Hi, the body-panel gripper frames need a pneumatic clamp arm that grabs a panel by its edge and presses it back towards the frame. We'd build about 24 a year and I'd like each to cost us no more than 2,000 euros, bought parts included. It bolts to the frame's standard pattern: four M12 on a 90 mm square and two 8 mm dowels 90 mm apart, on the centreline.

The panel fixes where it touches, measured from the centre of that mounting face. The main spot is a visible face about 255 mm out, 183 mm to the side and 80 mm down. It slopes 33° off square to the pressing direction, leans 9° and mustn't be marked. A narrow edge sits about 274 mm out, 251 mm to the side and 82 mm down. The panel also needs a fixed face to rest on, 157 mm out, from 80 to 150 mm to the side, on a flat strip 20 mm high centred 21 mm up. We must be able to correct the narrow contact and the fixed face by 1.5 mm either way, in steps of 0.3 mm or finer.

It should press with 346 N on the sloped face at 0.5 MPa; the air can reach 0.7 MPa. Its share of the panel is 5 kg. When it lets go I want 35 mm of clear opening. Plan for two million clampings, with weld spatter about. Keep it under 7.5 kg and, open, inside 450 x 350 x 200 mm. The frame supplies air through 6 mm tube and holds the pressure if the supply fails. It also wants "open" and "closed" signals at 24 V on four-pin M12 plugs.

## Design

**What the panel asks of the clamp**

The clamping force sizes this unit, not the panel's weight. With friction of 0.2 on both faces of the panel, 346 N holds 2 x 0.2 x 346 = 138 N, against 49 N for a 5 kg share. The hard cases come from where the force lands: far to the side of the mounting face, and sometimes on the narrow edge alone. I size the welds for normal pressure, repeated two million times, and the joints for 0.7 MPa.

**A straight pull beside the panel**

A swinging arm would be simple, but it turns the pad as it closes. With a pivot 98 mm from the pad, the last 5 mm of travel turns it 3°, so one end of a 56 mm sloped face lands nearly 3 mm early on a visible surface. A slide keeps the pad parallel, so I use a slide.

The cylinder could stand in front of the head and push. That gives more force, but adds an 84.5 mm body to an open length of 396 mm, and the limit is 450 mm. It goes behind the guide block and clamps on its pull stroke.

A straight arm would put the cylinder in line with the mounting face, 183 mm from the pad. Friction in the guide then takes too much, as worked below. So the arm steps 85 mm sideways and brings the cylinder to 98 mm from the pad. It can hardly go nearer: the block ends 65 mm from the cylinder's axis and the pad's holder begins at 68 mm, because the panel needs the space behind the pad.

**How much pull reaches the panel**

A 32 mm bore with a 12 mm rod pulls 346 N at 0.5 MPa before any loss, so it falls short. A 40 mm bore with a 16 mm rod pulls 0.5 x π/4 x (40² − 16²) = 528 N. I allow 35 N for seal drag, which leaves 493 N.

The off-centre load presses on two bushes 52 mm apart. At a friction of 0.08 the pad gets 493 / (1 + 2 x 0.08 x 98/52) = 379 N. The pad's slope adds a side push that costs some more, so I estimate 350 to 400 N. The straight arm would leave 315 N. A 50 mm bore would pull about 825 N, but would load the arm's welds half as much again.

The stroke is 45 mm. The panel is met 2 to 5 mm before the end, so at least 40 mm of opening remains.

**Guiding an off-centre load**

Two 20 mm rods of hardened, chromed shaft steel stand 45 mm apart. The guide rod is on the panel's side and runs in two bushes at the block's ends. The drive rod has one bush, which keeps the head from turning. A third rod on the far side would widen the block without lengthening the 52 mm span, and the span sets the friction.

The bushes are bought, steel-backed and PTFE-lined, 10 mm long. Ball bushes for this rod are at least 30 mm long, so behind the wipers of a 70 mm block two would stand only 32 mm apart and carry 739 x 166/32 = 3.8 kN each, more than they are rated for. At 0.7 MPa on the finger each of the guide rod's bushes carries 739 x 166/52 = 2.4 kN, or 12 MPa. Polyurethane wipers keep spatter out.

The cylinder must not become another guide. A steel stud in the piston rod therefore floats 0.5 mm each way in a bronze nut in the drive rod, with 0.1 mm of end play. It only pulls and pushes.

Each rod sits in the steel cross plate on a spigot with one M10 screw of class 12.9 at 70 N m, about 40 kN. That keeps the guide rod's shoulder shut up to about 150 N m; the finger at 0.7 MPa asks for 739 N x 166 mm = 123 N m.

The guide block is milled from 6061 and hard anodised. In steel its 264 cm³ would weigh 1.4 kg more and take the unit to 7.9 kg.

**An arm for 24 a year**

Milled from one billet, the arm would start as about 14 kg of aluminium and end at 1.6 kg. A casting needs a pattern that so few arms can't pay for. At the target price I weld it from sawn tube, laser-cut gussets, cap and rib, and milled flange, neck plate and side pad. Welding pulls them out of true, so mating faces and their holes are finished afterwards from the flange.

The tube is 50 mm square with a 5 mm wall. With all 528 N on the finger, the stress at the gussets is 528 x (251 + 82) / 12,300 = 14.3 MPa, plus 0.6 MPa of direct load. I estimate 2.5 million clampings at that range. A 4 mm wall gives 17.5 MPa and, as weld life falls with the cube of stress, about 1.5 million. On the pad, 400 N with its side push gives about 13 MPa.

**Soft on the visible face, hard on the edge**

The pad is milled from polyurethane, 70 Shore D, to the panel's contour. At 400 N its sloped face carries about 0.16 MPa. It sits against a seat, ledge and fence in an aluminium holder, welded to the carrier at 9° and cut after welding. The finger is 42CrMo4 with a hardened tip, on an aluminium bar.

**A rest that stays where it is set**

The fixed face is a steel block on an L-shaped steel bracket. At 528 N on the outer end of the panel's strip the 14 mm leg bends about 0.1 mm. In aluminium it would bend 0.29 mm, more than one shim.

Rest and finger each stand on 3 mm of stainless shims: 2, 0.5, 0.25 and 0.25 mm. Spare leaves give 2 mm each way in steps of 0.25 mm. Their holes are closed, so a leaf can't drop into the cell. Spacer rings on the two rods, made up to 1 mm thicker or thinner, set the whole head.

**Air and signals**

Two flow-control elbows take the 6 mm tube. Two weld-field-immune switches read the piston's magnet, each with its own lead and M12 plug. Both sit on the fixed barrel, so no cable or hose crosses the slide.

**Assembly and service**

The stud goes through its nut, the nut into the drive rod, and a long key through that rod tightens the stud in the piston rod. The cylinder is then screwed to the block, and the guide rod, spacer rings and cross plate follow. The slide bolts under the arm's foot, then head and rest go on against their dowels. For a pad change, a key reaches the upper screw through the finger bar and the lower one beneath it.

**Check against the brief**

- Mounting pattern: met, four M12 holes on a 90 mm square, two 8 mm dowel holes 90 mm apart.
- Contact places: met 3 mm before the stroke's end, with the pad 255 mm out, 183 to the side and 80 down, and the finger 274, 251 and 82. The rest is 157 mm out, 74 to 156 to the side, its 20 mm band centred 21 mm up.
- 346 N on the sloped face: to be tested; estimate 350 to 400 N if the pad takes it all. The finger's share comes off that and is still to be worked out.
- 5 kg share: to be tested with the force; 346 N holds 2.8 times its weight at a friction of 0.2.
- Opening of 35 mm: met, 40 mm at worst.
- Correction: met, 2 mm each way in 0.25 mm steps, against 1.5 and 0.3 mm.
- Two million clampings: to be tested; estimate 2.5 million at the gussets' welds, none yet for the other welds or the bushes' wear, which must be calculated before release.
- No marks, and life under spatter: to be tested.
- 7.5 kg: to be weighed; estimate 6.5 kg.
- Space when open: met, 396 x 316 x 172 mm of 450 x 350 x 200 mm.
- Air and signals: met, elbows for 6 mm tube and, for each signal, a 24 V switch with a four-pin M12 plug.
- 2,000 euros: not costed, so open until every part is quoted. The welded arm, plain bushes and standard cylinder serve it.

Three weak spots remain. If only the finger touches, it gets about 320 N at a friction of 0.08, and more needs higher air pressure. Kept at 0.7 MPa, that cuts the gussets' welds to 2.5 / 1.4³ = 0.9 million clampings, so the buyer must say how long the air exceeds 0.5 MPa. Fully open, the drive rod reaches only about 1 mm past its bush. There is no rod lock, so holding the panel after an air failure depends on the frame's valves.

design.py (build123d, millimetres) builds the pieces and their assembly, and ends with product, the parts list, where each made piece names the folder of its shop programs. Its other words: bodies: what moves as one, the first standing still; joins: how the copies of a body hold; joints: a tree, each at 0 in the pose drawn; stops: copies that meet at the end of a range; cables: drawn only; order: each copy with the way it comes from, and how far; show: about six seconds of the product at work; stands: false if it is held, hung or bolted down; mounted: what a wall, door or bench holds; part_of: the larger machine; in_place: wound, tied or threaded where it sits; yearly: how many are made in a year; spec: the ratings, loads, sizes and flows of such a product; drives: what moves each axis; tools: tool points with their payload. Part 1 of 2:

FILE: design.py
"""Pneumatic slide clamp on a welded aluminium arm, for a body-panel gripper frame.

X runs along the slide towards the flange. Places are given from the cylinder's axis at the guide block's rear face.
"""
import math
from typing import NamedTuple

from build123d import *


AXIS_Z = 48  # slide axis above the lowest edge of the head
STROKE = 45
COARSE = {2.5: 0.45, 5: 0.8, 6: 1.0, 8: 1.25, 10: 1.5}  # ISO 261 pitches
CORE = {5: 4.2, 6: 5.0, 8: 6.8, 10: 8.5}
CLEAR = {5: 5.5, 6: 6.6, 8: 9, 10: 11}  # ISO 273, medium
LEAD_IN = 0.5
DRILL_POINT, JIG_POINT = 140, 118  # carbide drills on the machines, steel ones in the drill jig
REAM_STOCK = 0.2
SLIP, PRESS = 0.05, {6: 0.02, 10: 0.03}  # a dowel's loose hole is reamed this much over, its tight hole this much under

# Bought fasteners
HEXAGON = {8: (13, 5.3), 10: (16, 6.4)}  # ISO 4017: across flats, height
CAP = {2.5: (4.5, 2), 5: (8.5, 4), 6: (10, 5), 10: (16, 8)}  # ISO 4762: head, key
SPRING_WASHER = {5: (5.1, 8.8, 1.6), 6: (6.1, 9.9, 1.6), 8: (8.1, 12.7, 2), 10: (10.2, 18.1, 2.2)}  # bore, outside, thickness
SMALL_WASHER = {8: (8.4, 15, 1.6), 10: (10.5, 18, 1.6)}  # ISO 7092
WASHER, THICK_WASHER = (10.5, 22, 1.6), (10.5, 22, 4)
PIN_D, PIN_L = 10, 24  # ISO 8735 tapped dowel
DOWEL_D = 6

# Guide block
BLOCK_L, BLOCK_H = 70, 50
BLOCK_NEAR, BLOCK_FAR = -65, 30
GUIDE_Y = -45
ROD_YS = (0, GUIDE_Y)
BUSH_BORE, BUSH_D, BUSH_L = 20.02, 23, 10  # ISO 3547 wrapped bush for a 20 rod, its bore as pressed in
BUSH_PRESS, BUSH_EDGE = 0.06, 0.3
WIPER_D, WIPER_T, WIPER_LIP_D, WIPER_LIP, WIPER_PRESS = 28, 4, 24, 3.5, 0.08
BREATHER_X = -40  # the room behind the drive rod breathes through a filter here

# Cylinder: compact type, bore 40, with that series' 52 body and 40 hole square
BORE, BARREL, BARREL_L, BARREL_CORNER = 40, 52, 84.5, 4
BARREL_HOLES, BARREL_SEAT = 40, 7
BOSS_W, BOSS_Y = 15, 31
PORT_XS, PORT_D, PORT_PITCH, PORT_DEPTH = (11, 76.5), 9.73, 0.907, 7  # Rc1/8, ISO 7-1
GROOVE_AT, GROOVE_MOUTH, GROOVE_LIP, GROOVE_W, GROOVE_DEPTH = 8, 3, 1.2, 5, 4.5
PISTON_ROD_D, PISTON_ROD_OUT, PISTON_ROD_FLATS = 16, 7, 14
COVER_D, COVER_X, COVER_SEAT, COVER_END = 41.5, 3, 9, 16
FRONT_BUMPER, PISTON_L, REAR_BUMPER = 1, 15, 1.5
PISTON_X = COVER_END + STROKE + FRONT_BUMPER
BORE_END = PISTON_X + PISTON_L + REAR_BUMPER
SEAL_GROOVE, MAGNET_GROOVE, BAND_GROOVE = (34, 1.5, 3.8), (30, 6.5, 3.5), (37, 11, 3)  # root, from, wide
ELBOW_Y, ELBOW_L, ELBOW_LEANS = 8.5, 33, (35, 0)

# Switches, leads and plugs
SWITCH_L, SWITCH_NEAR, SWITCH_FAR, SWITCH_H = 29, -5, 9, 15
SWITCH_XS = (21.5, 68.5)  # at the magnet when open and when closed on a panel; each is set by sliding it in its groove
LUG_H, LUG_PITCH, COVER_T = 12, 23, 0.8
OUTLET_Y, OUTLET_Z, OUTLET_L = 2, 7, 7
LEAD_D = 5.4
PLUG_D, PLUG_GRIP, PLUG_NUT, PLUG_THREAD = 15, 27, 13, 9  # M12 x 1, A-coded, IEC 61076-2-101
KNURL_L, KNURL_TEETH, KNURL_DEPTH = 6, 36, 0.3
PLUG_AT, PLUG_TURN = (33, -63), -50
FAR_PLUG_AT = (38, 58)
COIL_AT, COIL_RX, COIL_RY, COIL_SAG = (78, 23), 24, 26, 7
HANK_XS, HANK_Y, HANK_R = (-10, 22), -16, 18
TIE_X = 8

# Rods and cross plate
ROD_D, ROD_PLAY = 20, 0.04  # as ground; the chrome adds 0.02
GUIDE_END = 57
SPIGOT_D, SPIGOT_L, SPIGOT_PLAY, SPIGOT_SEAT = 14, 7, 0.03, 4.2
SPIGOT_BORE, ROD_THREAD = 10.5, 22  # the thread begins at the shoulder, so that the screw has 12 to stretch
SEAT_EDGE = 0.3  # on the faces that carry the clamping moment
DRIVE_SQUARE, SQUARE_DEPTH = 9.6, 8  # ISO 1174 3/8 square socket in the guide rod's free end, which holds it against its screw
SQUARE_RELIEF_D, SQUARE_RELIEF_AT = 4, 3.5  # the cutter runs on into its corners
FLATS, FLATS_L = 17, 5  # on the drive rod they stay ahead of the wiper
SPACER_D, SPACER_T = 22, 4
CROSS_X, CROSS_T, CROSS_H = -83, 18, 34  # CROSS_X: its rear face, with the slide in
ROD_SCREW_SEAT = 10.2
SHOULDER_X = CROSS_X + SPACER_T
GUIDE_L = GUIDE_END - SHOULDER_X

# Floating coupling in the drive rod's rear end
FLOAT, END_PLAY = 0.5, 0.1  # sideways each way, and along the rod
STUD_D, STUD_L, RELIEF_D, RELIEF_W = 8, 11, 6, 2.5
STUD_NECK, STUD_HEAD, STUD_HEAD_T, STUD_KEY, STUD_KEY_DEPTH = 10, 14, 7, 5, 3.5
NUT_D, NUT_PITCH, NUT_L, NUT_RELIEF_D, NUT_RELIEF_W = 16, 1, 8, 14.5, 2  # M16 x 1
COLLAR_D, COLLAR_T = 19, 2.5
NUT_BORE, STUD_NECK_L = STUD_NECK + 2 * FLOAT, NUT_L + COLLAR_T + END_PLAY
DRIVE_END = -PISTON_ROD_OUT - END_PLAY - COLLAR_T
DRIVE_L = DRIVE_END - SHOULDER_X

# Arm
FOOT_X, FOOT_W, FOOT_PITCH, FOOT_HOLE = -36, 60, 40, 36
FOOT_DOWELS = 48
NECK_T, NECK_R, NECK_KNEE, NECK_TOE = 16, 28, 47, -18
NECK_END = 65
TUBE, TUBE_X, TUBE_Y = 50, 17, 85
TUBE_WALL = 5
TUBE_Z = BLOCK_H / 2 + NECK_T + TUBE / 2
FLANGE_X, FLANGE, FLANGE_T, FLANGE_PITCH, FLANGE_HOLE = 186, 115, 16, 90, 13
FLAT_Y, FLAT_Z, FLAT_R, FLAT_DEPTH = 16, 34, 6.5, 0.5  # seats for M12 cap screws on ISO 7092 washers, 20 across
VENT_D = 6
TUBE_L = FLANGE_X - TUBE_X
PLATE_T = 5  # gussets, cap and rib
GUSSET_L, GUSSET_NARROW, GUSSET_WIDE, GUSSET_LAND = 26, 58, 96, 7
RIB_L, RIB_H, RIB_Y = 27, 29, 102
SIDE_X, SIDE_Z, SIDE_L, SIDE_H, SIDE_T, SIDE_CUT = 78, 54, 76, 45, 16, 21
SIDE_FACE = TUBE_Y - TUBE / 2 - SIDE_T
LEG, FLANGE_LEG, WIDE_LEG, CAP_BEAD = 7, 12, 10, 4  # weld beads
RIPPLE, RIPPLE_H = 3.5, 0.35

# Side rest
BRACKET_X, BRACKET_Z, BRACKET_H = 60, 82, 30
BRACKET_L, BRACKET_T, LEG_L, LEG_T = 75, 16, 117, 14
BRACKET_R = 3.5
LEG_REBATE_L, LEG_REBATE_T, LEG_CHAMFER = 22, 6, 3
BRACKET_BOLT_XS = (96, 121)
UNDER_PIN_XS, END_PIN_Z = (90, 125), 90
END_SHIM_T, END_SCREW_Z = 3, 75.5
REST_NEAR, REST_FAR, REST_T, REST_RELIEF, REST_RELIEF_H = -74, 11, 12, 2.5, 10
REST_SHIM_NEAR = -64
REST_BOLT_YS = (-8, -31)
REST_DOWEL_YS = (3, -44)
LEAVES = (2, 0.5, 0.25, 0.25)  # a shim pack, 3 thick as built
PACK_T = sum(LEAVES)
REST_X = BRACKET_X - PACK_T

# Head
CARRIER_X = CROSS_X - CROSS_T
CARRIER_T, CARRIER_NEAR, CARRIER_TOP = 17, -146, 20
CARRIER_STEP_Y, CARRIER_STEP_Z = -66, 14
CARRIER_RIB_T, CARRIER_RIB_NEAR = 10, -85
CARRIER_HEEL_Y, CARRIER_WAIST_Y = -68, -46
LUG_YS, LUG_W, LUG_TOP, LUG_R = (-27, 19), 22, 32, 5.5
BAR_Z, BAR_H, BAR_T, BAR_NEAR, BAR_FAR = -7, 30, 18, -173, -86
BAR_PIN_YS, BAR_BOLT_YS = (-93, -130), (-97, -132)
BAR_REBATE, BAR_RIDGE, BAR_RIDGE_W = 5, 2, 5
BAR_X = CARRIER_X - CARRIER_T
FINGER_W, FINGER_T, FINGER_L, FINGER_BEVEL = 14, 11, 54, 5
PRONG_H, FINGER_LIP, FINGER_LIP_L, FINGER_R, FINGER_PITCH = 12, 6, 7, 3.5, 15
FINGER_X = BAR_X - BAR_REBATE + PACK_T
FINGER_Y = BAR_NEAR + FINGER_W / 2
HOLDER_AT, HOLDER_TURN = (-78, -72, 8), -9  # the seat's far top corner, and its turn about X
HOLDER_BACK = CARRIER_X - HOLDER_AT[0]
PAD_W, PAD_H = 62, 52
LEDGE_T, LEDGE_DOWN, LEDGE_R = 9.5, 24, 4.5
FENCE_T, FENCE_L = 3.5, 32
PAD_EDGE, PAD_CREASE, PAD_TIP, PAD_LAND = 15, (13, -46), (43.5, 2.5), 1.5  # the panel's contour
PAD_R = 8
PAD_FIXINGS = ((0, -34, -11), (LEDGE_T, -15, -41))  # one in the seat and one in the ledge, on a diagonal
PAD_SCREW_WAY, PAD_SCREW_ROOM = 10, 12  # for their heads, in the carrier and in the holder
INSERT_D, INSERT_PITCH, INSERT_L, INSERT_HOLE = 8.5, 2.25, 12, 6.8  # coarse self-tapping thread for soft plastics, M5 inside

TOP, BOTTOM, FRONT, REAR, NEAR, FAR = (0, 0, 1), (0, 0, -1), (-1, 0, 0), (1, 0, 0), (0, -1, 0), (0, 1, 0)
UP = (Align.CENTER, Align.CENTER, Align.MIN)
DOWN = (Align.CENTER, Align.CENTER, Align.MAX)


class Holes(NamedTuple):
    """Like holes in one face. kind: drill, tap, ream, or bore (flat floor, or through)."""
    kind: str
    d: float
    depth: float
    face: tuple
    at: list
    through: bool = False
    angle: float = DRILL_POINT

    @property
    def pilot(self):
        return CORE[self.d] if self.kind == "tap" else round(self.d - REAM_STOCK, 1) if self.kind == "ream" else self.d

    @property
    def pilot_depth(self):
        return self.depth + (2 * COARSE[self.d] if self.kind == "tap" else 0.7 if self.kind == "ream" else 0)

    @property
    def point(self):
        return self.pilot / 2 / math.tan(math.radians(self.angle / 2))


def sink(*sets):
    """Cuts holes into the part that is being built; fits get a lead-in, blind holes the drill's point."""
    for holes in sets:
        with Locations(*[Plane(at, z_dir=holes.face) for at in holes.at]):
            Cylinder(holes.d / 2, holes.depth, align=DOWN, mode=Mode.SUBTRACT)
            if holes.kind in ("ream", "bore"):
                Cone(holes.d / 2, holes.d / 2 + LEAD_IN, LEAD_IN, align=DOWN, mode=Mode.SUBTRACT)
            if holes.kind != "bore" and not holes.through:
                Cylinder(holes.pilot / 2, holes.pilot_depth, align=DOWN, mode=Mode.SUBTRACT)
                with Locations((0, 0, -holes.pilot_depth)):
                    Cone(0, holes.pilot / 2, holes.point, align=DOWN, mode=Mode.SUBTRACT)


def spanner_flats(across, z):
    """What two spanner flats take from a round piece about Z."""
    with BuildSketch(Plane.XY.offset(z)) as sketch:
        with GridLocations(2 * across, 0, 2, 1):
            Rectangle(across, across)
    return sketch.sketch


def outline(corners):
    """A face through corners (u, v) or (u, v, radius)."""
    with BuildSketch() as sketch:
        with BuildLine():
            Polyline(*[c[:2] for c in corners], close=True)
        make_face()
        for u, v, radius in (c for c in corners if len(c) == 3):
            fillet(sketch.vertices().sort_by_distance((u, v, 0))[0], radius)
    return sketch.sketch


def square(pitch):
    return [(u * pitch / 2, v * pitch / 2) for u, v in ((-1, -1), (1, -1), (1, 1), (-1, 1))]


# ---------------------------------------------------------------- arm weldment

FLANGE_BOLTS = Holes("drill", FLANGE_HOLE, FLANGE_T, REAR, [(FLANGE_T, y, z) for y, z in square(FLANGE_PITCH)], True)
FLANGE_DOWELS = Holes("ream", 8, 10, REAR, [(FLANGE_T, y * FLANGE_PITCH / 2, 0) for y in (-1, 1)])
FLANGE_VENT = Holes("drill", VENT_D, FLANGE_T, REAR, [(FLANGE_T, 0, 0)], True)
FLANGE_SEAT = [(FLAT_DEPTH, FLANGE / 2), (FLAT_DEPTH, FLAT_Y, FLAT_R), (-FLANGE_LEG, FLAT_Y), (-FLANGE_LEG, FLANGE / 2)]


def screw_seats():
    """What is milled from the flange's four corners after welding, the toes of the gussets' beads included."""
    with BuildPart() as waste:
        extrude(Plane.XY.offset(FLAT_Z) * outline(FLANGE_SEAT), amount=FLANGE / 2 - FLAT_Z, dir=TOP)
        mirror(about=Plane.XZ)
        mirror(about=Plane.XY)
    return waste.part


def make_flange():
    """Mates with the gripper frame: four M12 at 50 N m on a 90 square, and two 8 H7 dowels, which are the datum of the whole arm."""
    with BuildPart() as flange:
        with BuildSketch(Plane.YZ):
            Rectangle(FLANGE, FLANGE)
        extrude(amount=FLANGE_T)
        add(screw_seats(), mode=Mode.SUBTRACT)
        sink(FLANGE_BOLTS, FLANGE_DOWELS, FLANGE_VENT)
    return flange.part


# Run-out for the drill and tap that go through the side pad after welding
TUBE_HOLES = Holes("drill", CLEAR[10], TUBE_WALL + 3, NEAR, [(x - TUBE_X, -TUBE / 2, BRACKET_Z - TUBE_Z) for x in BRACKET_BOLT_XS], angle=JIG_POINT)


def make_tube():
    with BuildPart() as tube:
        with BuildSketch(Plane.YZ):
            Rectangle(TUBE, TUBE)
            Rectangle(TUBE - 2 * TUBE_WALL, TUBE - 2 * TUBE_WALL, mode=Mode.SUBTRACT)
        extrude(amount=TUBE_L)
        sink(TUBE_HOLES)
    return tube.part


GUSSET = [(0, -GUSSET_WIDE / 2), (0, GUSSET_WIDE / 2), (-GUSSET_LAND, GUSSET_WIDE / 2), (-GUSSET_L, GUSSET_NARROW / 2),
          (-GUSSET_L, -GUSSET_NARROW / 2), (-GUSSET_LAND, -GUSSET_WIDE / 2)]
END_CAP = square(TUBE)
RIB = [(0, 0), (0, RIB_H), (-2, RIB_H), (-RIB_L, 2), (-RIB_L, 0)]


def plate(corners, thickness):
    with BuildPart() as flat:
        extrude(outline(corners), amount=thickness, dir=TOP)
    return flat.part


def make_gusset():
    return plate(GUSSET, PLATE_T)


def make_end_cap():
    return plate(END_CAP, PLATE_T)


def make_rib():
    return plate(RIB, PLATE_T)


NECK = [(-FOOT_W / 2, -FOOT_W / 2), (FOOT_W / 2, -FOOT_W / 2), (FOOT_W / 2, TUBE_Y - TUBE / 2, NECK_R),
        (NECK_END - FOOT_X, TUBE_Y - TUBE / 2), (NECK_END - FOOT_X, TUBE_Y + TUBE / 2),
        (NECK_TOE - FOOT_X, TUBE_Y + TUBE / 2), (-FOOT_W / 2, NECK_KNEE)]
NECK_BOLTS = Holes("drill", CLEAR[10], NECK_T, BOTTOM, [(x, y, 0) for x, y in square(FOOT_PITCH)], True)
NECK_DOWELS = Holes("ream", DOWEL_D + SLIP, 9, BOTTOM, [(0, y * FOOT_DOWELS / 2, 0) for y in (-1, 1)])


def make_neck_plate():
    with BuildPart() as neck:
        extrude(outline(NECK), amount=NECK_T, dir=TOP)
        Cylinder(FOOT_HOLE / 2, NECK_T, align=UP, mode=Mode.SUBTRACT)
        sink(NECK_BOLTS, NECK_DOWELS)
    return neck.part


SIDE = [(0, 0), (SIDE_L - SIDE_CUT, 0), (SIDE_L, SIDE_CUT), (SIDE_L, SIDE_H, 3), (0, SIDE_H)]
SIDE_PIN_IN = 11
SIDE_BOLTS = Holes("tap", 10, SIDE_T, TOP, [(x - SIDE_X, BRACKET_Z - SIDE_Z, SIDE_T) for x in BRACKET_BOLT_XS], True)
SIDE_PINS = Holes("ream", PIN_D - PRESS[PIN_D], SIDE_PIN_IN, TOP,
                  [*[(x - SIDE_X, BRACKET_Z - BRACKET_H / 2 - PIN_D / 2 - SIDE_Z, SIDE_T) for x in UNDER_PIN_XS],
                   (BRACKET_X + BRACKET_L + END_SHIM_T + PIN_D / 2 - SIDE_X, END_PIN_Z - SIDE_Z, SIDE_T)])


def make_side_pad():
    with BuildPart() as pad:
        extrude(outline(SIDE), amount=SIDE_T, dir=TOP)
        sink(SIDE_BOLTS, SIDE_PINS)
    return pad.part


# ---------------------------------------------------------------- side rest

BRACKET = [(0, 0), (0, -LEG_L), (LEG_T - LEG_REBATE_T - LEG_CHAMFER, -LEG_L), (LEG_T, LEG_REBATE_T + LEG_CHAMFER - LEG_L),
           (LEG_T, -BRACKET_T, BRACKET_R), (BRACKET_L, -BRACKET_T), (BRACKET_L, 0)]
BRACKET_BOLTS = Holes("drill", 12, BRACKET_T, FAR, [(x - BRACKET_X, 0, 0) for x in BRACKET_BOLT_XS], True)
LEG_BOLTS = Holes("drill", CLEAR[8], LEG_T, REAR, [(LEG_T, y - SIDE_FACE, 0) for y in REST_BOLT_YS], True)
LEG_DOWELS = Holes("ream", DOWEL_D + SLIP, LEG_T, REAR, [(LEG_T, y - SIDE_FACE, 0) for y in REST_DOWEL_YS], True)
BRACKET_END = Holes("tap", 6, 9, REAR, [(BRACKET_L, -BRACKET_T / 2, END_SCREW_Z - BRACKET_Z)])


def make_side_bracket():
    with BuildPart() as bracket:
        extrude(outline(BRACKET), amount=BRACKET_H / 2, both=True)
        with Locations((LEG_T - LEG_REBATE_T, LEG_REBATE_L - LEG_L, 0)):
            Box(LEG_T, LEG_L, BRACKET_H, align=(Align.MIN, Align.MAX, Align.CENTER), mode=Mode.SUBTRACT)
        sink(BRACKET_BOLTS, LEG_BOLTS, LEG_DOWELS, BRACKET_END)
    return bracket.part


def make_end_shim():
    with BuildPart() as shim:
        with BuildSketch():
            Rectangle(BRACKET_T, BRACKET_H)
            with Locations((0, END_SCREW_Z - BRACKET_Z)):
                Circle(CLEAR[6] / 2, mode=Mode.SUBTRACT)
        extrude(amount=END_SHIM_T)
    return shim.part


REST = [(0, REST_FAR), (-REST_T, REST_FAR), (-REST_T, REST_NEAR + LEG_CHAMFER), (LEG_CHAMFER - REST_T, REST_NEAR), (0, REST_NEAR)]
REST_BOLTS = Holes("tap", 8, REST_T, FRONT, [(-REST_T, y, 0) for y in REST_BOLT_YS], True)
REST_DOWELS = Holes("ream", DOWEL_D - PRESS[DOWEL_D], REST_T, FRONT, [(-REST_T, y, 0) for y in REST_DOWEL_YS], True)


def make_rest_block():
    """The panel bears on the raised band of its front face."""
    with BuildPart() as rest:
        extrude(outline(REST), amount=BRACKET_H / 2, both=True)
        with Locations((REST_RELIEF - REST_T, 0, REST_RELIEF_H - BRACKET_H / 2)):
            Box(REST_T, 2 * LEG_L, BRACKET_H, align=(Align.MAX, Align.CENTER, Align.MAX), mode=Mode.SUBTRACT)
        sink(REST_BOLTS, REST_DOWELS)
    return rest.part


def rest_shim(thickness):
    """Clamped flat over its whole face. Closed holes: a leaf can't drop out into the cell."""
    with BuildPart() as shim:
        with BuildSketch():
            with Locations((REST_SHIM_NEAR, 0)):
                Rectangle(REST_FAR - REST_SHIM_NEAR, BRACKET_H, align=(Align.MIN, Align.CENTER))
            for places, d in ((REST_BOLT_YS, CLEAR[8]), (REST_DOWEL_YS, CLEAR[6])):
                with Locations(*[(y, 0) for y in places]):
                    Circle(d / 2, mode=Mode.SUBTRACT)
        extrude(amount=thickness)
    return shim.part


def make_rest_shim_thick():
    return rest_shim(LEAVES[0])


def make_rest_shim_medium():
    return rest_shim(LEAVES[1])


def make_rest_shim_thin():
    return rest_shim(LEAVES[2])


# ---------------------------------------------------------------- guide

BLOCK = [(-BLOCK_L, BLOCK_NEAR), (0, BLOCK_NEAR), (0, BLOCK_FAR), (-BLOCK_L, BLOCK_FAR)]
BLOCK_BORES = Holes("bore", BUSH_D, BLOCK_L, REAR, [(0, y, 0) for y in ROD_YS], True)
FRONT_SEATS = Holes("bore", WIPER_D, WIPER_T, FRONT, [(-BLOCK_L, y, 0) for y in ROD_YS])
GUIDE_SEAT = Holes("bore", WIPER_D, WIPER_T, REAR, [(0, GUIDE_Y, 0)])
FRONT_BUSHES = Holes("bore", BUSH_D, BUSH_L, FRONT, [(WIPER_T - BLOCK_L, y, 0) for y in ROD_YS])
REAR_BUSH = Holes("bore", BUSH_D, BUSH_L, REAR, [(-WIPER_T, GUIDE_Y, 0)])
BREATHER = Holes("tap", 5, (BLOCK_H - BUSH_D) / 2 + 1, BOTTOM, [(BREATHER_X, 0, -BLOCK_H / 2)], True)
BLOCK_SCREWS = Holes("tap", 5, 7.7, REAR, [(0, y, z) for y, z in square(BARREL_HOLES)])
BLOCK_BOLTS = Holes("tap", 10, 18, TOP, [(FOOT_X + x, y, BLOCK_H / 2) for x, y in square(FOOT_PITCH)])
BLOCK_DOWELS = Holes("ream", DOWEL_D - PRESS[DOWEL_D], 8, TOP, [(FOOT_X, y * FOOT_DOWELS / 2, BLOCK_H / 2) for y in (-1, 1)])


def make_guide_block():
    """The guide rod's two bushes stand at the block's ends and take the clamping moment. The drive rod's one bush keeps the head from turning."""
    with BuildPart() as block:
        extrude(outline(BLOCK), amount=BLOCK_H / 2, both=True)
        sink(BLOCK_BORES, FRONT_SEATS, GUIDE_SEAT, FRONT_BUSHES, REAR_BUSH, BREATHER, BLOCK_SCREWS, BLOCK_BOLTS, BLOCK_DOWELS)
    return block.part


def turned(corners):
    """A round piece about Z, from its half section (radius, z)."""
    with BuildPart() as piece:
        revolve(Plane.XZ * outline(corners), Axis.Z)
    return piece.part


ROD_R, SPIGOT_R = (ROD_D - ROD_PLAY) / 2, (SPIGOT_D - SPIGOT_PLAY) / 2
SPIGOT = [(0, -SPIGOT_L), (SPIGOT_R - LEAD_IN, -SPIGOT_L), (SPIGOT_R, LEAD_IN - SPIGOT_L), (SPIGOT_R, 0)]
SPIGOT_HOLE = Holes("drill", SPIGOT_BORE, SPIGOT_L, BOTTOM, [(0, 0, -SPIGOT_L)])
ROD_SCREW = Holes("tap", 10, SPIGOT_L + ROD_THREAD, BOTTOM, [(0, 0, -SPIGOT_L)])
GUIDE_PILOT = Holes("drill", 9, SQUARE_DEPTH, TOP, [(0, 0, GUIDE_L)])


def make_guide_rod():
    """Its shoulder stays shut up to 150 N m; the whole pull at 0.7 MPa on the finger gives 123."""
    with BuildPart() as rod:
        revolve(Plane.XZ * outline([*SPIGOT, (ROD_R - SEAT_EDGE, 0), (ROD_R, SEAT_EDGE), (ROD_R, GUIDE_L - 1), (ROD_R - 1, GUIDE_L), (0, GUIDE_L)]), Axis.Z)
        sink(SPIGOT_HOLE, ROD_SCREW, GUIDE_PILOT)
        with BuildSketch(Plane.XY.offset(GUIDE_L)):
            Rectangle(DRIVE_SQUARE, DRIVE_SQUARE)
            with Locations(*square(2 * SQUARE_RELIEF_AT)):
                Circle(SQUARE_RELIEF_D / 2)
        extrude(amount=-SQUARE_DEPTH, mode=Mode.SUBTRACT)
    return rod.part


STUD_ROOM = Holes("drill", STUD_HEAD + 2 * FLOAT, NUT_L + STUD_HEAD_T + 0.5, TOP, [(0, 0, DRIVE_L)])
NUT_THREAD = Holes("bore", NUT_D, NUT_L + 2 * NUT_PITCH, TOP, [(0, 0, DRIVE_L)])


def make_drive_rod():
    """Plain and round in the whole of its bush over the whole stroke. The key for the coupling's stud passes through its bore."""
    with BuildPart() as rod:
        revolve(Plane.XZ * outline([*SPIGOT, (ROD_R - LEAD_IN, 0), (ROD_R, LEAD_IN), (ROD_R, DRIVE_L - SEAT_EDGE), (ROD_R - SEAT_EDGE, DRIVE_L), (0, DRIVE_L)]), Axis.Z)
        extrude(spanner_flats(FLATS, 0), amount=FLATS_L, mode=Mode.SUBTRACT)
        Hole(ROD_SCREW.pilot / 2)
        sink(SPIGOT_HOLE, ROD_SCREW, STUD_ROOM, NUT_THREAD)
    return rod.part


STUD_TOP = -STUD_NECK_L - STUD_HEAD_T
STUD_PILOT = Holes("drill", STUD_KEY + 0.2, STUD_KEY_DEPTH + 1.5, BOTTOM, [(0, 0, STUD_TOP)])  # with room for the broach's chips


def make_coupling_stud():
    """Tight in the piston rod, with locking compound. Its greased head pulls on the coupling nut and is free to shift on it."""
    head, neck, thread = STUD_HEAD / 2, STUD_NECK / 2, STUD_D / 2
    with BuildPart() as stud:
        revolve(Plane.XZ * outline([(0, STUD_TOP), (head - LEAD_IN, STUD_TOP), (head, STUD_TOP + LEAD_IN), (head, -STUD_NECK_L), (neck, -STUD_NECK_L), (neck, 0),
                                    (RELIEF_D / 2, 0), (RELIEF_D / 2, RELIEF_W), (thread, RELIEF_W), (thread, STUD_L - 1), (thread - 1, STUD_L), (0, STUD_L)]), Axis.Z)
        sink(STUD_PILOT)
        with BuildSketch(Plane.XY.offset(STUD_TOP)):
            RegularPolygon(STUD_KEY / 2, 6, major_radius=False)
        extrude(amount=STUD_KEY_DEPTH, mode=Mode.SUBTRACT)
    return stud.part


def make_coupling_nut():
    """Tight in the drive rod, with locking compound. It floats between the stud's head and the piston rod's end, so the cylinder only pulls and pushes."""
    bore, thread, relief = NUT_BORE / 2, NUT_D / 2, NUT_RELIEF_D / 2
    with BuildPart() as nut:
        revolve(Plane.XZ * outline([(bore + SEAT_EDGE, -NUT_L), (thread - LEAD_IN, -NUT_L), (thread, LEAD_IN - NUT_L), (thread, -NUT_RELIEF_W), (relief, -NUT_RELIEF_W),
                                    (relief, 0), (COLLAR_D / 2, 0), (COLLAR_D / 2, COLLAR_T), (bore, COLLAR_T), (bore, SEAT_EDGE - NUT_L)]), Axis.Z)
        extrude(spanner_flats(FLATS, 0), amount=COLLAR_T, mode=Mode.SUBTRACT)
    return nut.part


SPACER_BORE = SPIGOT_D + 0.2


def make_spacer_ring():
    """Made up to 1 thicker or thinner, a pair at a time, to set the head's closed position."""
    with BuildPart() as ring:
        Cylinder(SPACER_D / 2, SPACER_T, align=UP)
        Hole(SPACER_BORE / 2)
        chamfer(ring.edges().filter_by(GeomType.CIRCLE), SEAT_EDGE)
    return ring.part


CROSS = [(BLOCK_NEAR, -CROSS_H / 2), (BLOCK_FAR, -CROSS_H / 2), (BLOCK_FAR, CROSS_H / 2), (BLOCK_NEAR, CROSS_H / 2)]
CROSS_SPIGOTS = Holes("bore", SPIGOT_D, SPIGOT_SEAT, REAR, [(0, y, 0) for y in ROD_YS])
CROSS_SCREWS = Holes("drill", CLEAR[10], CROSS_T, REAR, [(0, y, 0) for y in ROD_YS], True)
CROSS_HEADS = Holes("bore", CAP[10][0] + 1, ROD_SCREW_SEAT, FRONT, [(-CROSS_T, y, 0) for y in ROD_YS])
CROSS_BOLTS = Holes("tap", 8, CROSS_T, REAR, [(0, y, 0) for y in LUG_YS], True)
CROSS_END = Holes("tap", 5, 8, NEAR, [(-CROSS_T / 2, BLOCK_NEAR, z * CROSS_H / 4) for z in (-1, 1)])  # empty on this unit


def make_cross_plate():
    with BuildPart() as cross:
        extrude(Plane.YZ * outline(CROSS), amount=CROSS_T, dir=FRONT)
        sink(CROSS_SPIGOTS, CROSS_SCREWS, CROSS_HEADS, CROSS_BOLTS, CROSS_END)
    return cross.part


# ---------------------------------------------------------------- head

LUG_EDGES = [y + side * LUG_W / 2 for y in LUG_YS for side in (-1, 1)]
CARRIER = [(CARRIER_NEAR, -AXIS_Z), (CARRIER_HEEL_Y, -AXIS_Z), (CARRIER_WAIST_Y, -CROSS_H / 2, 10), (LUG_EDGES[3], -CROSS_H / 2),
           (LUG_EDGES[3], LUG_TOP), (LUG_EDGES[2], LUG_TOP), (LUG_EDGES[2], CARRIER_STEP_Z, LUG_R), (LUG_EDGES[1], CARRIER_STEP_Z, LUG_R),
           (LUG_EDGES[1], LUG_TOP), (LUG_EDGES[0], LUG_TOP), (LUG_EDGES[0], CARRIER_STEP_Z, LUG_R), (CARRIER_STEP_Y, CARRIER_STEP_Z, LUG_R),
           (CARRIER_STEP_Y, CARRIER_TOP), (CARRIER_NEAR, CARRIER_TOP)]
HEAD_PIN_IN = 12
CARRIER_BOLTS = Holes("drill", CLEAR[8], CARRIER_T, FRONT, [(-CARRIER_T, y, 0) for y in LUG_YS], True)
LUG_PINS = Holes("ream", PIN_D - PRESS[PIN_D], HEAD_PIN_IN, REAR, [(0, y, CROSS_H / 2 + PIN_D / 2) for y in LUG_YS])
BAR_PINS = Holes("ream", PIN_D - PRESS[PIN_D], HEAD_PIN_IN, FRONT, [(-CARRIER_T, y, BAR_Z + BAR_H / 2 + PIN_D / 2) for y in BAR_PIN_YS])
CARRIER_THREADS = Holes("tap", 10, CARRIER_T, FRONT, [(-CARRIER_T, y, BAR_Z) for y in BAR_BOLT_YS], True)
HOLDER_PLACE = Pos(*HOLDER_AT) * Rot(HOLDER_TURN, 0, 0)
PAD_SCREW_PLACES = [tuple((HOLDER_PLACE * Pos(at)).position)[1:] for at in PAD_FIXINGS]
CARRIER_WAYS = Holes("drill", PAD_SCREW_WAY, CARRIER_T, REAR, [(0, y, z) for y, z in PAD_SCREW_PLACES], True)


def make_carrier():
    """The dowels in its two lugs lie on the cross plate; a rib stiffens it where it leaves that plate."""
    with BuildPart() as carrier:
        extrude(Plane.YZ * outline(CARRIER), amount=CARRIER_T + CARRIER_RIB_T, dir=FRONT)
        for edge, side in ((CARRIER_STEP_Y, Align.MIN), (CARRIER_RIB_NEAR, Align.MAX)):
            with Locations((-CARRIER_T, edge, 0)):
                Box(CARRIER_T, -CARRIER_NEAR, 4 * AXIS_Z, align=(Align.MAX, side, Align.CENTER), mode=Mode.SUBTRACT)
        sink(CARRIER_BOLTS, LUG_PINS, BAR_PINS, CARRIER_THREADS, CARRIER_WAYS)
    return carrier.part


HOLDER = [(-PAD_W, -PAD_H), (FENCE_T, -PAD_H), (FENCE_T, 0), (-PAD_W, 0)]
PAD_SEAT = [(-PAD_W, -LEDGE_DOWN), (0, -LEDGE_DOWN, LEDGE_R), (0, 0), (-PAD_W, 0)]
HOLDER_SCREWS = [Holes("drill", CLEAR[5], -HOLDER_BACK, REAR, [at], True) for at in PAD_FIXINGS]
HOLDER_ROOM = Holes("bore", PAD_SCREW_ROOM, LEDGE_T, FRONT, [(HOLDER_BACK, *PAD_FIXINGS[1][1:])])
# The drill for the carrier's M10 threads runs on into the holder after welding
HOLDER_RUN_OUTS = Holes("drill", CORE[10], 5, FRONT, [tuple((HOLDER_PLACE.inverse() * Pos(CARRIER_X, y, BAR_Z)).position) for y in BAR_BOLT_YS])


def make_pad_holder():
    """Welded on as a plain block. Seat, ledge and fence, which locate the pad three ways, are then cut in one clamping with the carrier's datums."""
    with BuildPart() as holder:
        extrude(Plane.YZ.offset(HOLDER_BACK) * outline(HOLDER), amount=FENCE_L - HOLDER_BACK, dir=REAR)
        with Locations((LEDGE_T, 0, 0)):
            Box(FENCE_L, PAD_W, PAD_H, align=(Align.MIN, Align.MAX, Align.MAX), mode=Mode.SUBTRACT)
        extrude(Plane.YZ * outline(PAD_SEAT), amount=LEDGE_T, dir=REAR, mode=Mode.SUBTRACT)
        sink(*HOLDER_SCREWS, HOLDER_ROOM, HOLDER_RUN_OUTS)
    return holder.part


PAD = [(0, -PAD_W), (PAD_EDGE, -PAD_W, 2), (PAD_EDGE, 4 - PAD_W), (*PAD_CREASE, PAD_R),
       (PAD_TIP[0], PAD_TIP[1] - PAD_LAND), PAD_TIP, (0, PAD_TIP[1])]
PAD_INSERTS = Holes("drill", INSERT_HOLE, INSERT_L + 0.5, FRONT, list(PAD_FIXINGS), angle=JIG_POINT)


def make_pad():
    """Its inserts lie flush with its back, so that the screws clamp metal to metal."""
    with BuildPart() as pad:
        extrude(outline(PAD), amount=PAD_H, dir=BOTTOM)
        Box(FENCE_L, FENCE_T, PAD_H, align=(Align.MIN, Align.MIN, Align.MAX), mode=Mode.SUBTRACT)
        with BuildSketch(Plane.YZ):
            Rectangle(PAD_W, PAD_H, align=(Align.MAX, Align.MAX))
            add(outline(PAD_SEAT), mode=Mode.SUBTRACT)
        extrude(amount=LEDGE_T, mode=Mode.SUBTRACT)
        sink(PAD_INSERTS)
    return pad.part


RIDGE_Y = BAR_NEAR + FINGER_W
BAR = [(-BAR_T, BAR_NEAR), (-BAR_REBATE, BAR_NEAR), (-BAR_REBATE, RIDGE_Y), (BAR_RIDGE, RIDGE_Y), (BAR_RIDGE, RIDGE_Y + BAR_RIDGE_W),
       (0, RIDGE_Y + BAR_RIDGE_W), (0, BAR_FAR), (-BAR_T, BAR_FAR)]
BAR_BOLTS = Holes("drill", CLEAR[10], BAR_T, REAR, [(0, y, 0) for y in BAR_BOLT_YS], True)
BAR_SCREWS = Holes("drill", CLEAR[6], BAR_T - BAR_REBATE, REAR, [(-BAR_REBATE, FINGER_Y, z * FINGER_PITCH / 2) for z in (-1, 1)], True)
# A key reaches the upper pad screw with the bar in place
BAR_KEY_WAY = Holes("drill", CLEAR[5], BAR_T, REAR, [(0, PAD_SCREW_PLACES[0][0], PAD_SCREW_PLACES[0][1] - BAR_Z)], True)


def make_finger_bar():
    """The ridge locates the finger sideways."""
    with BuildPart() as bar:
        extrude(outline(BAR), amount=BAR_H / 2, both=True)
        sink(BAR_BOLTS, BAR_SCREWS, BAR_KEY_WAY)
    return bar.part


FINGER = [(0, -BAR_H / 2), (-FINGER_LIP_L, -BAR_H / 2), (-FINGER_LIP_L, -BAR_H / 2 - FINGER_LIP), (FINGER_T - 2, -BAR_H / 2 - FINGER_LIP),
          (FINGER_T + 4, -BAR_H / 2, FINGER_R), (FINGER_L, -BAR_H / 2), (FINGER_L, PRONG_H - BAR_H / 2),
          (FINGER_T, PRONG_H - BAR_H / 2, FINGER_R), (FINGER_T, BAR_H / 2), (0, BAR_H / 2)]
FINGER_UPPER = Holes("tap", 6, FINGER_T, FRONT, [(0, 0, FINGER_PITCH / 2)], True)
FINGER_LOWER = Holes("tap", 6, FINGER_T, FRONT, [(0, 0, -FINGER_PITCH / 2)])


def make_finger():
    """The lip hooks under the finger bar; the bevelled tip is hardened."""
    with BuildPart() as finger:
        extrude(Plane.XZ * outline(FINGER), amount=FINGER_W / 2, both=True)
        extrude(outline([(FINGER_L, FINGER_W / 2), (FINGER_L - FINGER_BEVEL, -FINGER_W / 2), (FINGER_L, -FINGER_W / 2)]),
                amount=BAR_H, both=True, mode=Mode.SUBTRACT)
        sink(FINGER_UPPER, FINGER_LOWER)
    return finger.part


def finger_shim(thickness):
    with BuildPart() as shim:
        with BuildSketch():
            Rectangle(FINGER_W, BAR_H)
            with GridLocations(0, FINGER_PITCH, 1, 2):
                Circle(CLEAR[6] / 2, mode=Mode.SUBTRACT)
        extrude(amount=thickness)
    return shim.part


def make_finger_shim_thick():
    return finger_shim(LEAVES[0])


def make_finger_shim_medium():
    return finger_shim(LEAVES[1])


def make_finger_shim_thin():
    return finger_shim(LEAVES[2])


# ---------------------------------------------------------------- weld beads, laid by TIG and left as welded

def bead(start, end, out, leg, butt=False):
    """A rippled run along a seam. out points away from the seam; leg is a fillet's leg or half a butt bead's width."""
    start, end, out = Vector(start), Vector(end), Vector(out).normalized()
    length, root = (end - start).length, leg * (1.1 if butt else 0.6)
    crown = math.hypot(leg, root) if butt else math.hypot(leg + root / math.sqrt(2), root / math.sqrt(2))
    count = round(length / RIPPLE)
    ripples = [c for k in range(count) for c in ((crown - RIPPLE_H, k * length / count), (crown, (k + 0.3) * length / count))]
    section = [(0, -leg / 2), (root, -leg / 2), ((root + crown) / 2 + 0.4, -leg / 3), *ripples, (crown - RIPPLE_H, length),
               ((root + crown) / 2 + 0.4, length + leg / 3), (root, length + leg / 2), (0, length + leg / 2)]
    plane = Plane(start - out * root, x_dir=out, z_dir=end - start)
    return Solid.revolve((plane.location * Rot(0, 0, -50) * (Plane.XZ * outline(section))).face(), 100, Axis(plane.origin, plane.z_dir))


def weld(runs, parents):
    with BuildPart() as metal:
        for run in runs:
            add(run)
        add(parents, mode=Mode.SUBTRACT)
    return metal.solids().sort_by(SortBy.VOLUME)[-1]


def arm_stock():
    """The arm's pieces without their hollows, about the tube's axis at the flange."""
    return [FLANGE_AT.inverse() * piece for piece in (
        FLANGE_AT * ACROSS * plate(square(FLANGE), FLANGE_T), CAP_AT * plate(END_CAP, PLATE_T + TUBE_L), NECK_AT * plate(NECK, NECK_T),
        RIB_AT * make_rib(), SIDE_AT * plate(SIDE, SIDE_T), *[at * make_gusset() for at in GUSSETS])]


def make_flange_weld():
    """One side's runs round the tube and both gussets; the welder turns the jig for the other side."""
    half, wide = TUBE / 2, GUSSET_WIDE / 2
    runs = [bead((0, -half, 2 - half), (0, -half, half - 2), (-1, -1, 0), FLANGE_LEG)]
    for a in (-1, 1):
        inner, outer = a * half, a * (half + PLATE_T)
        runs += [bead((0, -wide - 1, outer), (0, 4, outer), (-1, 0, a), LEG),
                 bead((0, -wide - 1, inner), (0, -half - 4, inner), (-1, 0, -a), LEG - 0.5),
                 bead((0, -wide, inner - a), (0, -wide, outer + a), (-1, -1, 0), LEG - 1),
                 bead((-GUSSET_L, -half - 1, inner), (-GUSSET_L, 4, inner), (-1, 0, a), PLATE_T),
                 bead((1 - GUSSET_L, -half, inner), (-4, -half, inner), (0, -1, -a), LEG)]
    return weld(runs, [*arm_stock(), screw_seats(), Solid.make_box(FLANGE, FLANGE, FLANGE, Plane((-FLANGE / 2, 0, -FLANGE / 2)))])


def make_side_weld():
    x, z, half = SIDE_X - FLANGE_X, SIDE_Z - TUBE_Z, TUBE / 2
    seam = [(x, half - 3), (x, z), (x + SIDE_L - SIDE_CUT, z), (x + SIDE_L, z + SIDE_CUT), (x + SIDE_L, half - LEG - WIDE_LEG / 2 - 0.5)]
    return weld([bead((x0, -half, z0), (x1, -half, z1), Vector(z1 - z0, 0, x0 - x1).normalized() + Vector(NEAR), leg)
                 for (x0, z0), (x1, z1), leg in zip(seam, seam[1:], (LEG - 1, LEG - 1, WIDE_LEG, WIDE_LEG + 0.5))], arm_stock())


def make_side_top_weld():
    """Behind the side pad, on top of the tube."""
    x, half = SIDE_X - FLANGE_X, TUBE / 2
    return weld([bead((x + 3, -half, half), (x + SIDE_L - 4, -half, half), (0, 1, 1), LEG - 1)], arm_stock())


def make_neck_weld():
    """Round the tube's front end, its cap and the rib."""
    half, front, end = TUBE / 2, -TUBE_L - PLATE_T, NECK_END - FLANGE_X
    seam, rib = -TUBE_L - 1, RIB_Y - TUBE_Y
    runs = [bead((seam, 1 - half, half), (seam, half - 1, half), TOP, CAP_BEAD, True),
            bead((front, 3 - half, -half), (front, rib - 2, -half), (-1, 0, 1), LEG),
            bead((front - RIB_L + 3, rib, -half), (front - 3, rib, -half), (0, -1, 1), LEG),
            bead((front, rib, 3 - half), (front, rib, RIB_H - half - 3), (-1, -1, 0), LEG - 2)]
    for a in (-1, 1):
        runs += [bead((seam, a * half, -half), (seam, a * half, half - 1), (0, a, 0), CAP_BEAD, True),
                 bead((seam + 1, a * half, -half), (end - LEG / 2, a * half, -half), (0, a, 0), LEG, True)]
    return weld(runs, arm_stock())


def make_heel_weld():
    """Across the neck plate's end, under the tube."""
    end, half = NECK_END - FLANGE_X, TUBE / 2
    return weld([bead((end, 4 - half, -half), (end, half - 4, -half), (1, 0, -1), LEG)], arm_stock())


def make_holder_weld():
    x = HOLDER_BACK
    return weld([bead((x, 1 - PAD_W, 0), (x, FENCE_T - 4, 0), (1, 0, 1), LEG),
                 bead((x, -PAD_W, 3 - PAD_H), (x, -PAD_W, -2), (1, -1.6, 0), WIDE_LEG),
                 bead((x + WIDE_LEG, -PAD_W, 4 - PAD_H), (x + WIDE_LEG, -PAD_W, -3), NEAR, LEG - 2, True),
                 bead((x, 1 - PAD_W, -PAD_H), (x, -8, -PAD_H), (1, 0, -1), LEG - 2)],
                [ACROSS * Pos(0, 0, x) * plate(HOLDER, -x), PAD_AT.inverse() * CARRIER_AT * ACROSS * Pos(0, 0, -CARRIER_T) * plate(square(-4 * CARRIER_NEAR), CARRIER_T)])


# ---------------------------------------------------------------- bought: cylinder

def make_ring(bore, outside, thickness):
    with BuildPart() as ring:
        Cylinder(outside / 2, thickness, align=UP)
        Hole(bore / 2)
    return ring.part


def make_barrel():
    with BuildPart() as barrel:
        with BuildSketch(Plane.YZ) as section:
            Rectangle(BARREL, BARREL)
            chamfer(section.vertices(), BARREL_CORNER)
            Rectangle(BOSS_Y, BOSS_W, align=(Align.MIN, Align.CENTER))
            with PolarLocations(BARREL / 2, 3, start_angle=90, angular_range=270):
                with Locations((0, -GROOVE_AT), (0, GROOVE_AT)):
                    Rectangle(GROOVE_LIP, GROOVE_MOUTH, align=(Align.MAX, Align.CENTER), mode=Mode.SUBTRACT)
                with Locations((-GROOVE_LIP, -GROOVE_AT), (-GROOVE_LIP, GROOVE_AT)):
                    Rectangle(GROOVE_DEPTH - GROOVE_LIP, GROOVE_W, align=(Align.MAX, Align.CENTER), mode=Mode.SUBTRACT)
        extrude(amount=BARREL_L)
        with Locations(Plane.YZ):
            Cylinder(BORE / 2, BORE_END, align=UP, mode=Mode.SUBTRACT)
            Cylinder(COVER_D / 2, COVER_SEAT, align=UP, mode=Mode.SUBTRACT)
        with Locations(Plane.YZ.offset(COVER_X)):
            Cylinder(22, 1.75, align=DOWN, mode=Mode.SUBTRACT)  # retaining ring's groove
        with Locations(Plane.YZ.offset(BARREL_L)):
            with GridLocations(BARREL_HOLES, BARREL_HOLES, 2, 2):
                CounterBoreHole(CLEAR[5] / 2, 4.5, BARREL_SEAT)
        with Locations(*[Plane((x, BOSS_Y, 0), z_dir=FAR) for x in PORT_XS]):
            Cylinder(PORT_D / 2, PORT_DEPTH, align=DOWN, mode=Mode.SUBTRACT)
            Cylinder(1.5, BOSS_Y - BORE / 2 + 1, align=DOWN, mode=Mode.SUBTRACT)
    return barrel.part


def make_rod_cover():
    """Its slim nose lets the front port's air past."""
    head, rod = COVER_D / 2 - 0.05, PISTON_ROD_D / 2 + 0.2
    return turned([(rod, COVER_X), (head, COVER_X), (head, 4.6), (19.15, 4.6), (19.15, 7.4), (head, 7.4), (head, COVER_SEAT), (18, COVER_SEAT),
                   (18, COVER_END), (9, COVER_END), (9, COVER_SEAT), (rod, COVER_SEAT), (rod, 8), (11, 8), (11, 4), (rod, 4)])


def make_cord_ring(bore, cord):
    with BuildPart() as ring:
        Torus((bore + cord) / 2, cord / 2)
    return ring.part


def make_retaining_ring():
    with BuildPart() as ring:
        with BuildSketch():
            Circle(22)
            Circle(18.5, mode=Mode.SUBTRACT)
            Rectangle(BORE, 8, align=(Align.MIN, Align.CENTER), mode=Mode.SUBTRACT)
        extrude(amount=1.75)
    return ring.part


def make_piston():
    rim = BORE / 2 - 0.2
    grooves = [c for root, at, wide in (SEAL_GROOVE, MAGNET_GROOVE, BAND_GROOVE) for c in ((rim, at), (root / 2, at), (root / 2, at + wide), (rim, at + wide))]
    return turned([(6, 0), (rim, 0), *grooves, (rim, PISTON_L), (0, PISTON_L), (0, 12), (6, 12)])


def make_piston_rod():
    rod = (PISTON_ROD_D - ROD_PLAY) / 2
    with BuildPart() as piston_rod:
        revolve(Plane.XZ * outline([(4, -PISTON_ROD_OUT), (rod - LEAD_IN, -PISTON_ROD_OUT), (rod, LEAD_IN - PISTON_ROD_OUT), (rod, PISTON_X), (6, PISTON_X),
                                    (6, PISTON_X + 12), (0, PISTON_X + 12), (0, 13 - PISTON_ROD_OUT), (4, 13 - PISTON_ROD_OUT)]), Axis.Z)
        extrude(spanner_flats(PISTON_ROD_FLATS, -PISTON_ROD_OUT), amount=PISTON_ROD_OUT - 1, mode=Mode.SUBTRACT)
    return piston_rod.part


def make_flow_control():
    """Meter-out elbow: R1/8 stem, swivelling push-in leg for 6 mm tube, needle with lock nut."""
    with BuildPart() as valve:
        Cylinder(PORT_D / 2, PORT_DEPTH - 1, align=DOWN)
        with BuildSketch():
            RegularPolygon(6, 6, major_radius=False)
        extrude(amount=18)
        with Locations((0, 0, ELBOW_Y)):
            Cylinder(7.2, 12)
        Cylinder(2, 24, align=UP)
        with Locations((0, 0, 19), (0, 0, 24.5)):
            Cylinder(4, 3)
        with Locations(Plane((0, 0, ELBOW_Y), z_dir=REAR)):
            Cylinder(5.25, ELBOW_L - 3, align=UP)
            Cylinder(4, ELBOW_L, align=UP)
        with Locations(Plane((ELBOW_L, 0, ELBOW_Y), z_dir=REAR)):
            Cylinder(5.25, 1.5, align=DOWN)
            Cylinder(3, 16, align=DOWN, mode=Mode.SUBTRACT)
            Cylinder(2, ELBOW_L, align=DOWN, mode=Mode.SUBTRACT)
        with Locations((0, 0, ELBOW_Y + 3)):
            Cylinder(2.5, ELBOW_Y + 3 + PORT_DEPTH, align=DOWN, mode=Mode.SUBTRACT)
    return valve.part


# ---------------------------------------------------------------- bought: switches, bushes, wipers, fasteners

def make_switch():
    with BuildPart() as switch:
        with Locations((0, SWITCH_NEAR, 0)):
            Box(SWITCH_L, SWITCH_FAR - SWITCH_NEAR, SWITCH_H, align=(Align.CENTER, Align.MIN, Align.MIN))
        fillet(switch.edges().filter_by(Axis.Z).group_by(Axis.Y)[-1], 1)
        with Locations((-LUG_PITCH / 2, -GROOVE_AT, 0), (LUG_PITCH / 2, -GROOVE_AT, 0)):
            Box(6, 6, LUG_H - COVER_T, align=UP)
            Hole(1.35)
        with Locations((2, OUTLET_Y, SWITCH_H)):
            Box(10, 6, 1, mode=Mode.SUBTRACT)  # lamp window
        with Locations((-6, OUTLET_Y, SWITCH_H)):
            with GridLocations(0, 3, 1, 2):
                Box(4, 1, 1, mode=Mode.SUBTRACT)
        with Locations(Plane((SWITCH_L / 2, OUTLET_Y, OUTLET_Z), z_dir=REAR)):
            Cylinder(4, OUTLET_L, align=UP)
    return switch.part

def make_switch_cover():
    """Spatter shield; its ears lie under the switch's two screws, and two tabs stand up at its foot."""
    with BuildPart() as cover:
        with BuildSketch(Plane.YZ):
            with BuildLine():
                Polyline((SWITCH_NEAR + 2, SWITCH_H), (SWITCH_NEAR, SWITCH_H), (SWITCH_NEAR, SWITCH_H - 2), (-10, 2), (-10, 0), (-13, 0), (-13, 0.8), (-10.8, 0.8),
                         (-10.8, 2.2), (SWITCH_NEAR - 0.8, SWITCH_H - 1.8), (SWITCH_NEAR - 0.8, SWITCH_H + 0.8), (SWITCH_NEAR + 2, SWITCH_H + 0.8), close=True)
            make_face()
        extrude(amount=8.4, both=True)
        with Locations((0, -13, 0)):
            with GridLocations(2 * 8.4 - COVER_T, 0, 2, 1):
                Box(COVER_T, 3, 4, align=(Align.CENTER, Align.MIN, Align.MIN))
        with BuildSketch(Plane.XY.offset(LUG_H)):
            with Locations((0, SWITCH_NEAR)):
                Rectangle(SWITCH_L, 6, align=(Align.CENTER, Align.MAX))
            with Locations((0, SWITCH_NEAR - 1.2)):
                Rectangle(16, 6, align=(Align.CENTER, Align.MAX), mode=Mode.SUBTRACT)
            with Locations((-LUG_PITCH / 2, -GROOVE_AT), (LUG_PITCH / 2, -GROOVE_AT)):
                Circle(1.35, mode=Mode.SUBTRACT)
        extrude(amount=-COVER_T)
    return cover.part


def make_groove_nut():
    with BuildPart() as nut:
        with Locations((0, -GROOVE_AT, -GROOVE_LIP)):
            Box(SWITCH_L, GROOVE_W - 0.3, 3, align=DOWN)
            with GridLocations(LUG_PITCH, 0, 2, 1):
                Hole(1.25)
    return nut.part


def make_plug_grip():
    ribs = [c for z in (2, 4.5, 7) for c in ((4.6, z), (3.7, z), (3.7, z + 1), (4.6, z + 1))]
    return turned([(0, 0), (4, 0), *ribs, (5.4, 10), (6.4, PLUG_GRIP), (0, PLUG_GRIP)])


def make_plug_nut():
    end = PLUG_GRIP + PLUG_NUT + PLUG_THREAD
    crests = [c for k in range(5) for c in ((6, end - 5.5 + k), (5.5, end - 5 + k))]
    with BuildPart() as nut:
        revolve(Plane.XZ * outline([(0, PLUG_GRIP), (PLUG_D / 2 - 0.5, PLUG_GRIP), (PLUG_D / 2, PLUG_GRIP + 0.5), (PLUG_D / 2, PLUG_GRIP + KNURL_L), (7, PLUG_GRIP + KNURL_L),
                                    (7, end - PLUG_THREAD), (5.5, end - PLUG_THREAD), (5.5, end - 6), *crests, (5.5, end), (4.2, end), (4.2, end - 8), (0, end - 8)]), Axis.Z)
        with BuildSketch(Plane.XY.offset(PLUG_GRIP)):
            with PolarLocations(PLUG_D / 2, KNURL_TEETH):
                RegularPolygon(KNURL_DEPTH, 4)
        extrude(amount=KNURL_L, mode=Mode.SUBTRACT)
        with Locations((0, 0, end - 8)):
            with PolarLocations(2.5, 4, start_angle=45):
                Cylinder(0.5, 6, align=UP)
            with Locations((4.2, 0)):
                Cylinder(0.7, 8, align=UP)  # A-coding key
    return nut.part


def make_cable_tie():
    with BuildPart() as tie:
        with BuildSketch(Plane.YZ):
            SlotCenterToCenter(2 * LEAD_D, LEAD_D + 2, rotation=90)
            with Locations((-LEAD_D, -LEAD_D)):
                RectangleRounded(5, 5, 1)
            SlotCenterToCenter(2 * LEAD_D, LEAD_D + 0.2, rotation=90, mode=Mode.SUBTRACT)
        extrude(amount=1.8, both=True)
    return tie.part


def make_bush():
    """Pressed in flush with the floor of its wiper's seat. Its PTFE lining is oiled at assembly and needs no grease."""
    with BuildPart() as bush:
        Cylinder((BUSH_D + BUSH_PRESS) / 2, BUSH_L, align=DOWN)
        Hole(BUSH_BORE / 2)
        chamfer(bush.edges().filter_by(GeomType.CIRCLE), BUSH_EDGE)
    return bush.part


def make_breather():
    """A sintered bronze disc in a brass hexagon, M5."""
    with BuildPart() as breather:
        with BuildSketch():
            RegularPolygon(4, 6, major_radius=False)
        extrude(amount=3.5)
        Cylinder(3, 4.5, align=UP)
        Cylinder(BREATHER.d / 2, 4, align=DOWN)
        with Locations((0, 0, 3)):
            Cylinder(1.25, 7, align=DOWN, mode=Mode.SUBTRACT)
    return breather.part


def make_wiper():
    case, lip = (WIPER_D + WIPER_PRESS) / 2, ROD_R - 0.15
    return turned([(ROD_D / 2 + 1, -WIPER_T), (case, -WIPER_T), (case, 0), (WIPER_LIP_D / 2, 0), (WIPER_LIP_D / 2 - 0.5, WIPER_LIP),
                   (lip, WIPER_LIP), (lip, WIPER_LIP - 1), (ROD_D / 2 + 1, 0)])


def make_hexagon_bolt(size, length):
    flats, high = HEXAGON[size]
    with BuildPart() as bolt:
        with BuildSketch():
            RegularPolygon(flats / 2, 6, major_radius=False)
        extrude(amount=high)
        revolve(Plane.XZ * outline([(flats / 2 - 0.3, high), (flats, high), (flats, high - 0.3 * flats)]), Axis.Z, mode=Mode.SUBTRACT)
        Cylinder(size / 2, length, align=DOWN)
        chamfer(bolt.edges().sort_by(Axis.Z)[0], 0.6)
    return bolt.part


def make_cap_screw(size, length):
    head, key = CAP[size]
    with BuildPart() as screw:
        Cylinder(head / 2, size, align=UP)
        Cylinder(size / 2, length, align=DOWN)
        chamfer([screw.edges().filter_by(GeomType.CIRCLE).sort_by(Axis.Z)[k] for k in (0, -1)], size / 10)
        with BuildSketch(Plane.XY.offset(size)):
            RegularPolygon(key / 2, 6, major_radius=False)
        extrude(amount=-0.55 * size, mode=Mode.SUBTRACT)
    return screw.part


def make_dowel(d, length, thread=0):
    with BuildPart() as dowel:
        Cylinder(d / 2, length, align=UP)
        chamfer(dowel.edges().filter_by(GeomType.CIRCLE), 0.6)
        if thread:
            with Locations((0, 0, length)):
                Cylinder(thread / 2, 10, align=DOWN, mode=Mode.SUBTRACT)
    return dowel.part


def make_insert():
    with BuildPart() as insert:
        Cylinder(INSERT_D / 2, INSERT_L, align=DOWN)
        Hole(2.5)
    return insert.part


# ---------------------------------------------------------------- places

def spot(x, y, z):
    return [x, y, z + AXIS_Z]


def facing(at, face, out=0, turn=0):
    """A place whose Z points along face, out from at."""
    return Location(Plane(at, z_dir=face)) * Pos(0, 0, out) * Rot(0, 0, turn)


def over(place, holes, out=0):
    """A place in the mouth of each hole of a piece that stands at place."""
    return [place * facing(at, holes.face, out) for at in holes.at]


def behind(place, holes, out=0):
    """A place at the other end of each through hole."""
    return [at * Rot(180, 0, 0) * Pos(0, 0, holes.depth + out) for at in over(place, holes)]


AXIS = Pos(0, 0, AXIS_Z)
ALONG = AXIS * Location(Plane.YZ)  # Z along the slide
ACROSS = Location(Plane.YZ)
NECK_AT = AXIS * Pos(FOOT_X, 0, BLOCK_H / 2)
TUBE_AT = AXIS * Pos(TUBE_X, TUBE_Y, TUBE_Z)
FLANGE_AT = AXIS * Pos(FLANGE_X, TUBE_Y, TUBE_Z)
GUSSETS = [FLANGE_AT * Pos(0, 0, z) for z in (TUBE / 2, -TUBE / 2 - PLATE_T)]
CAP_AT = TUBE_AT * Pos(-PLATE_T, 0, 0) * ACROSS
RIB_AT = AXIS * Pos(TUBE_X - PLATE_T, RIB_Y + PLATE_T, TUBE_Z - TUBE / 2) * Rot(90, 0, 0)
SIDE_AT = AXIS * Pos(SIDE_X, SIDE_FACE + SIDE_T, SIDE_Z) * Rot(90, 0, 0)
BRACKET_AT = AXIS * Pos(BRACKET_X, SIDE_FACE, BRACKET_Z)
REST_AT = AXIS * Pos(REST_X, 0, BRACKET_Z)
CROSS_AT = AXIS * Pos(CROSS_X, 0, 0)
CARRIER_AT = AXIS * Pos(CARRIER_X, 0, 0)
PAD_AT = AXIS * HOLDER_PLACE
BAR_AT = AXIS * Pos(BAR_X, 0, BAR_Z)
FINGER_AT = AXIS * Pos(FINGER_X, FINGER_Y, BAR_Z)
PISTON_AT = ALONG * Pos(0, 0, PISTON_X)
SWITCHES = [AXIS * Pos(SWITCH_XS[0], 0, BARREL / 2), AXIS * Pos(SWITCH_XS[1], 0, -BARREL / 2) * Rot(0, 180, 0)]
PLUGS = [Pos(*FAR_PLUG_AT, PLUG_D / 2) * Rot(0, 0, 180) * ACROSS, Pos(*PLUG_AT, PLUG_D / 2) * Rot(0, 0, PLUG_TURN) * ACROSS]
ELBOWS = [AXIS * Pos(x, BOSS_Y, 0) * Rot(0, lean, 0) * Location(Plane((0, 0, 0), x_dir=TOP, z_dir=FAR)) for x, lean in zip(PORT_XS, ELBOW_LEANS)]
LEAF_XS = [sum(LEAVES[:k]) for k in range(len(LEAVES))]
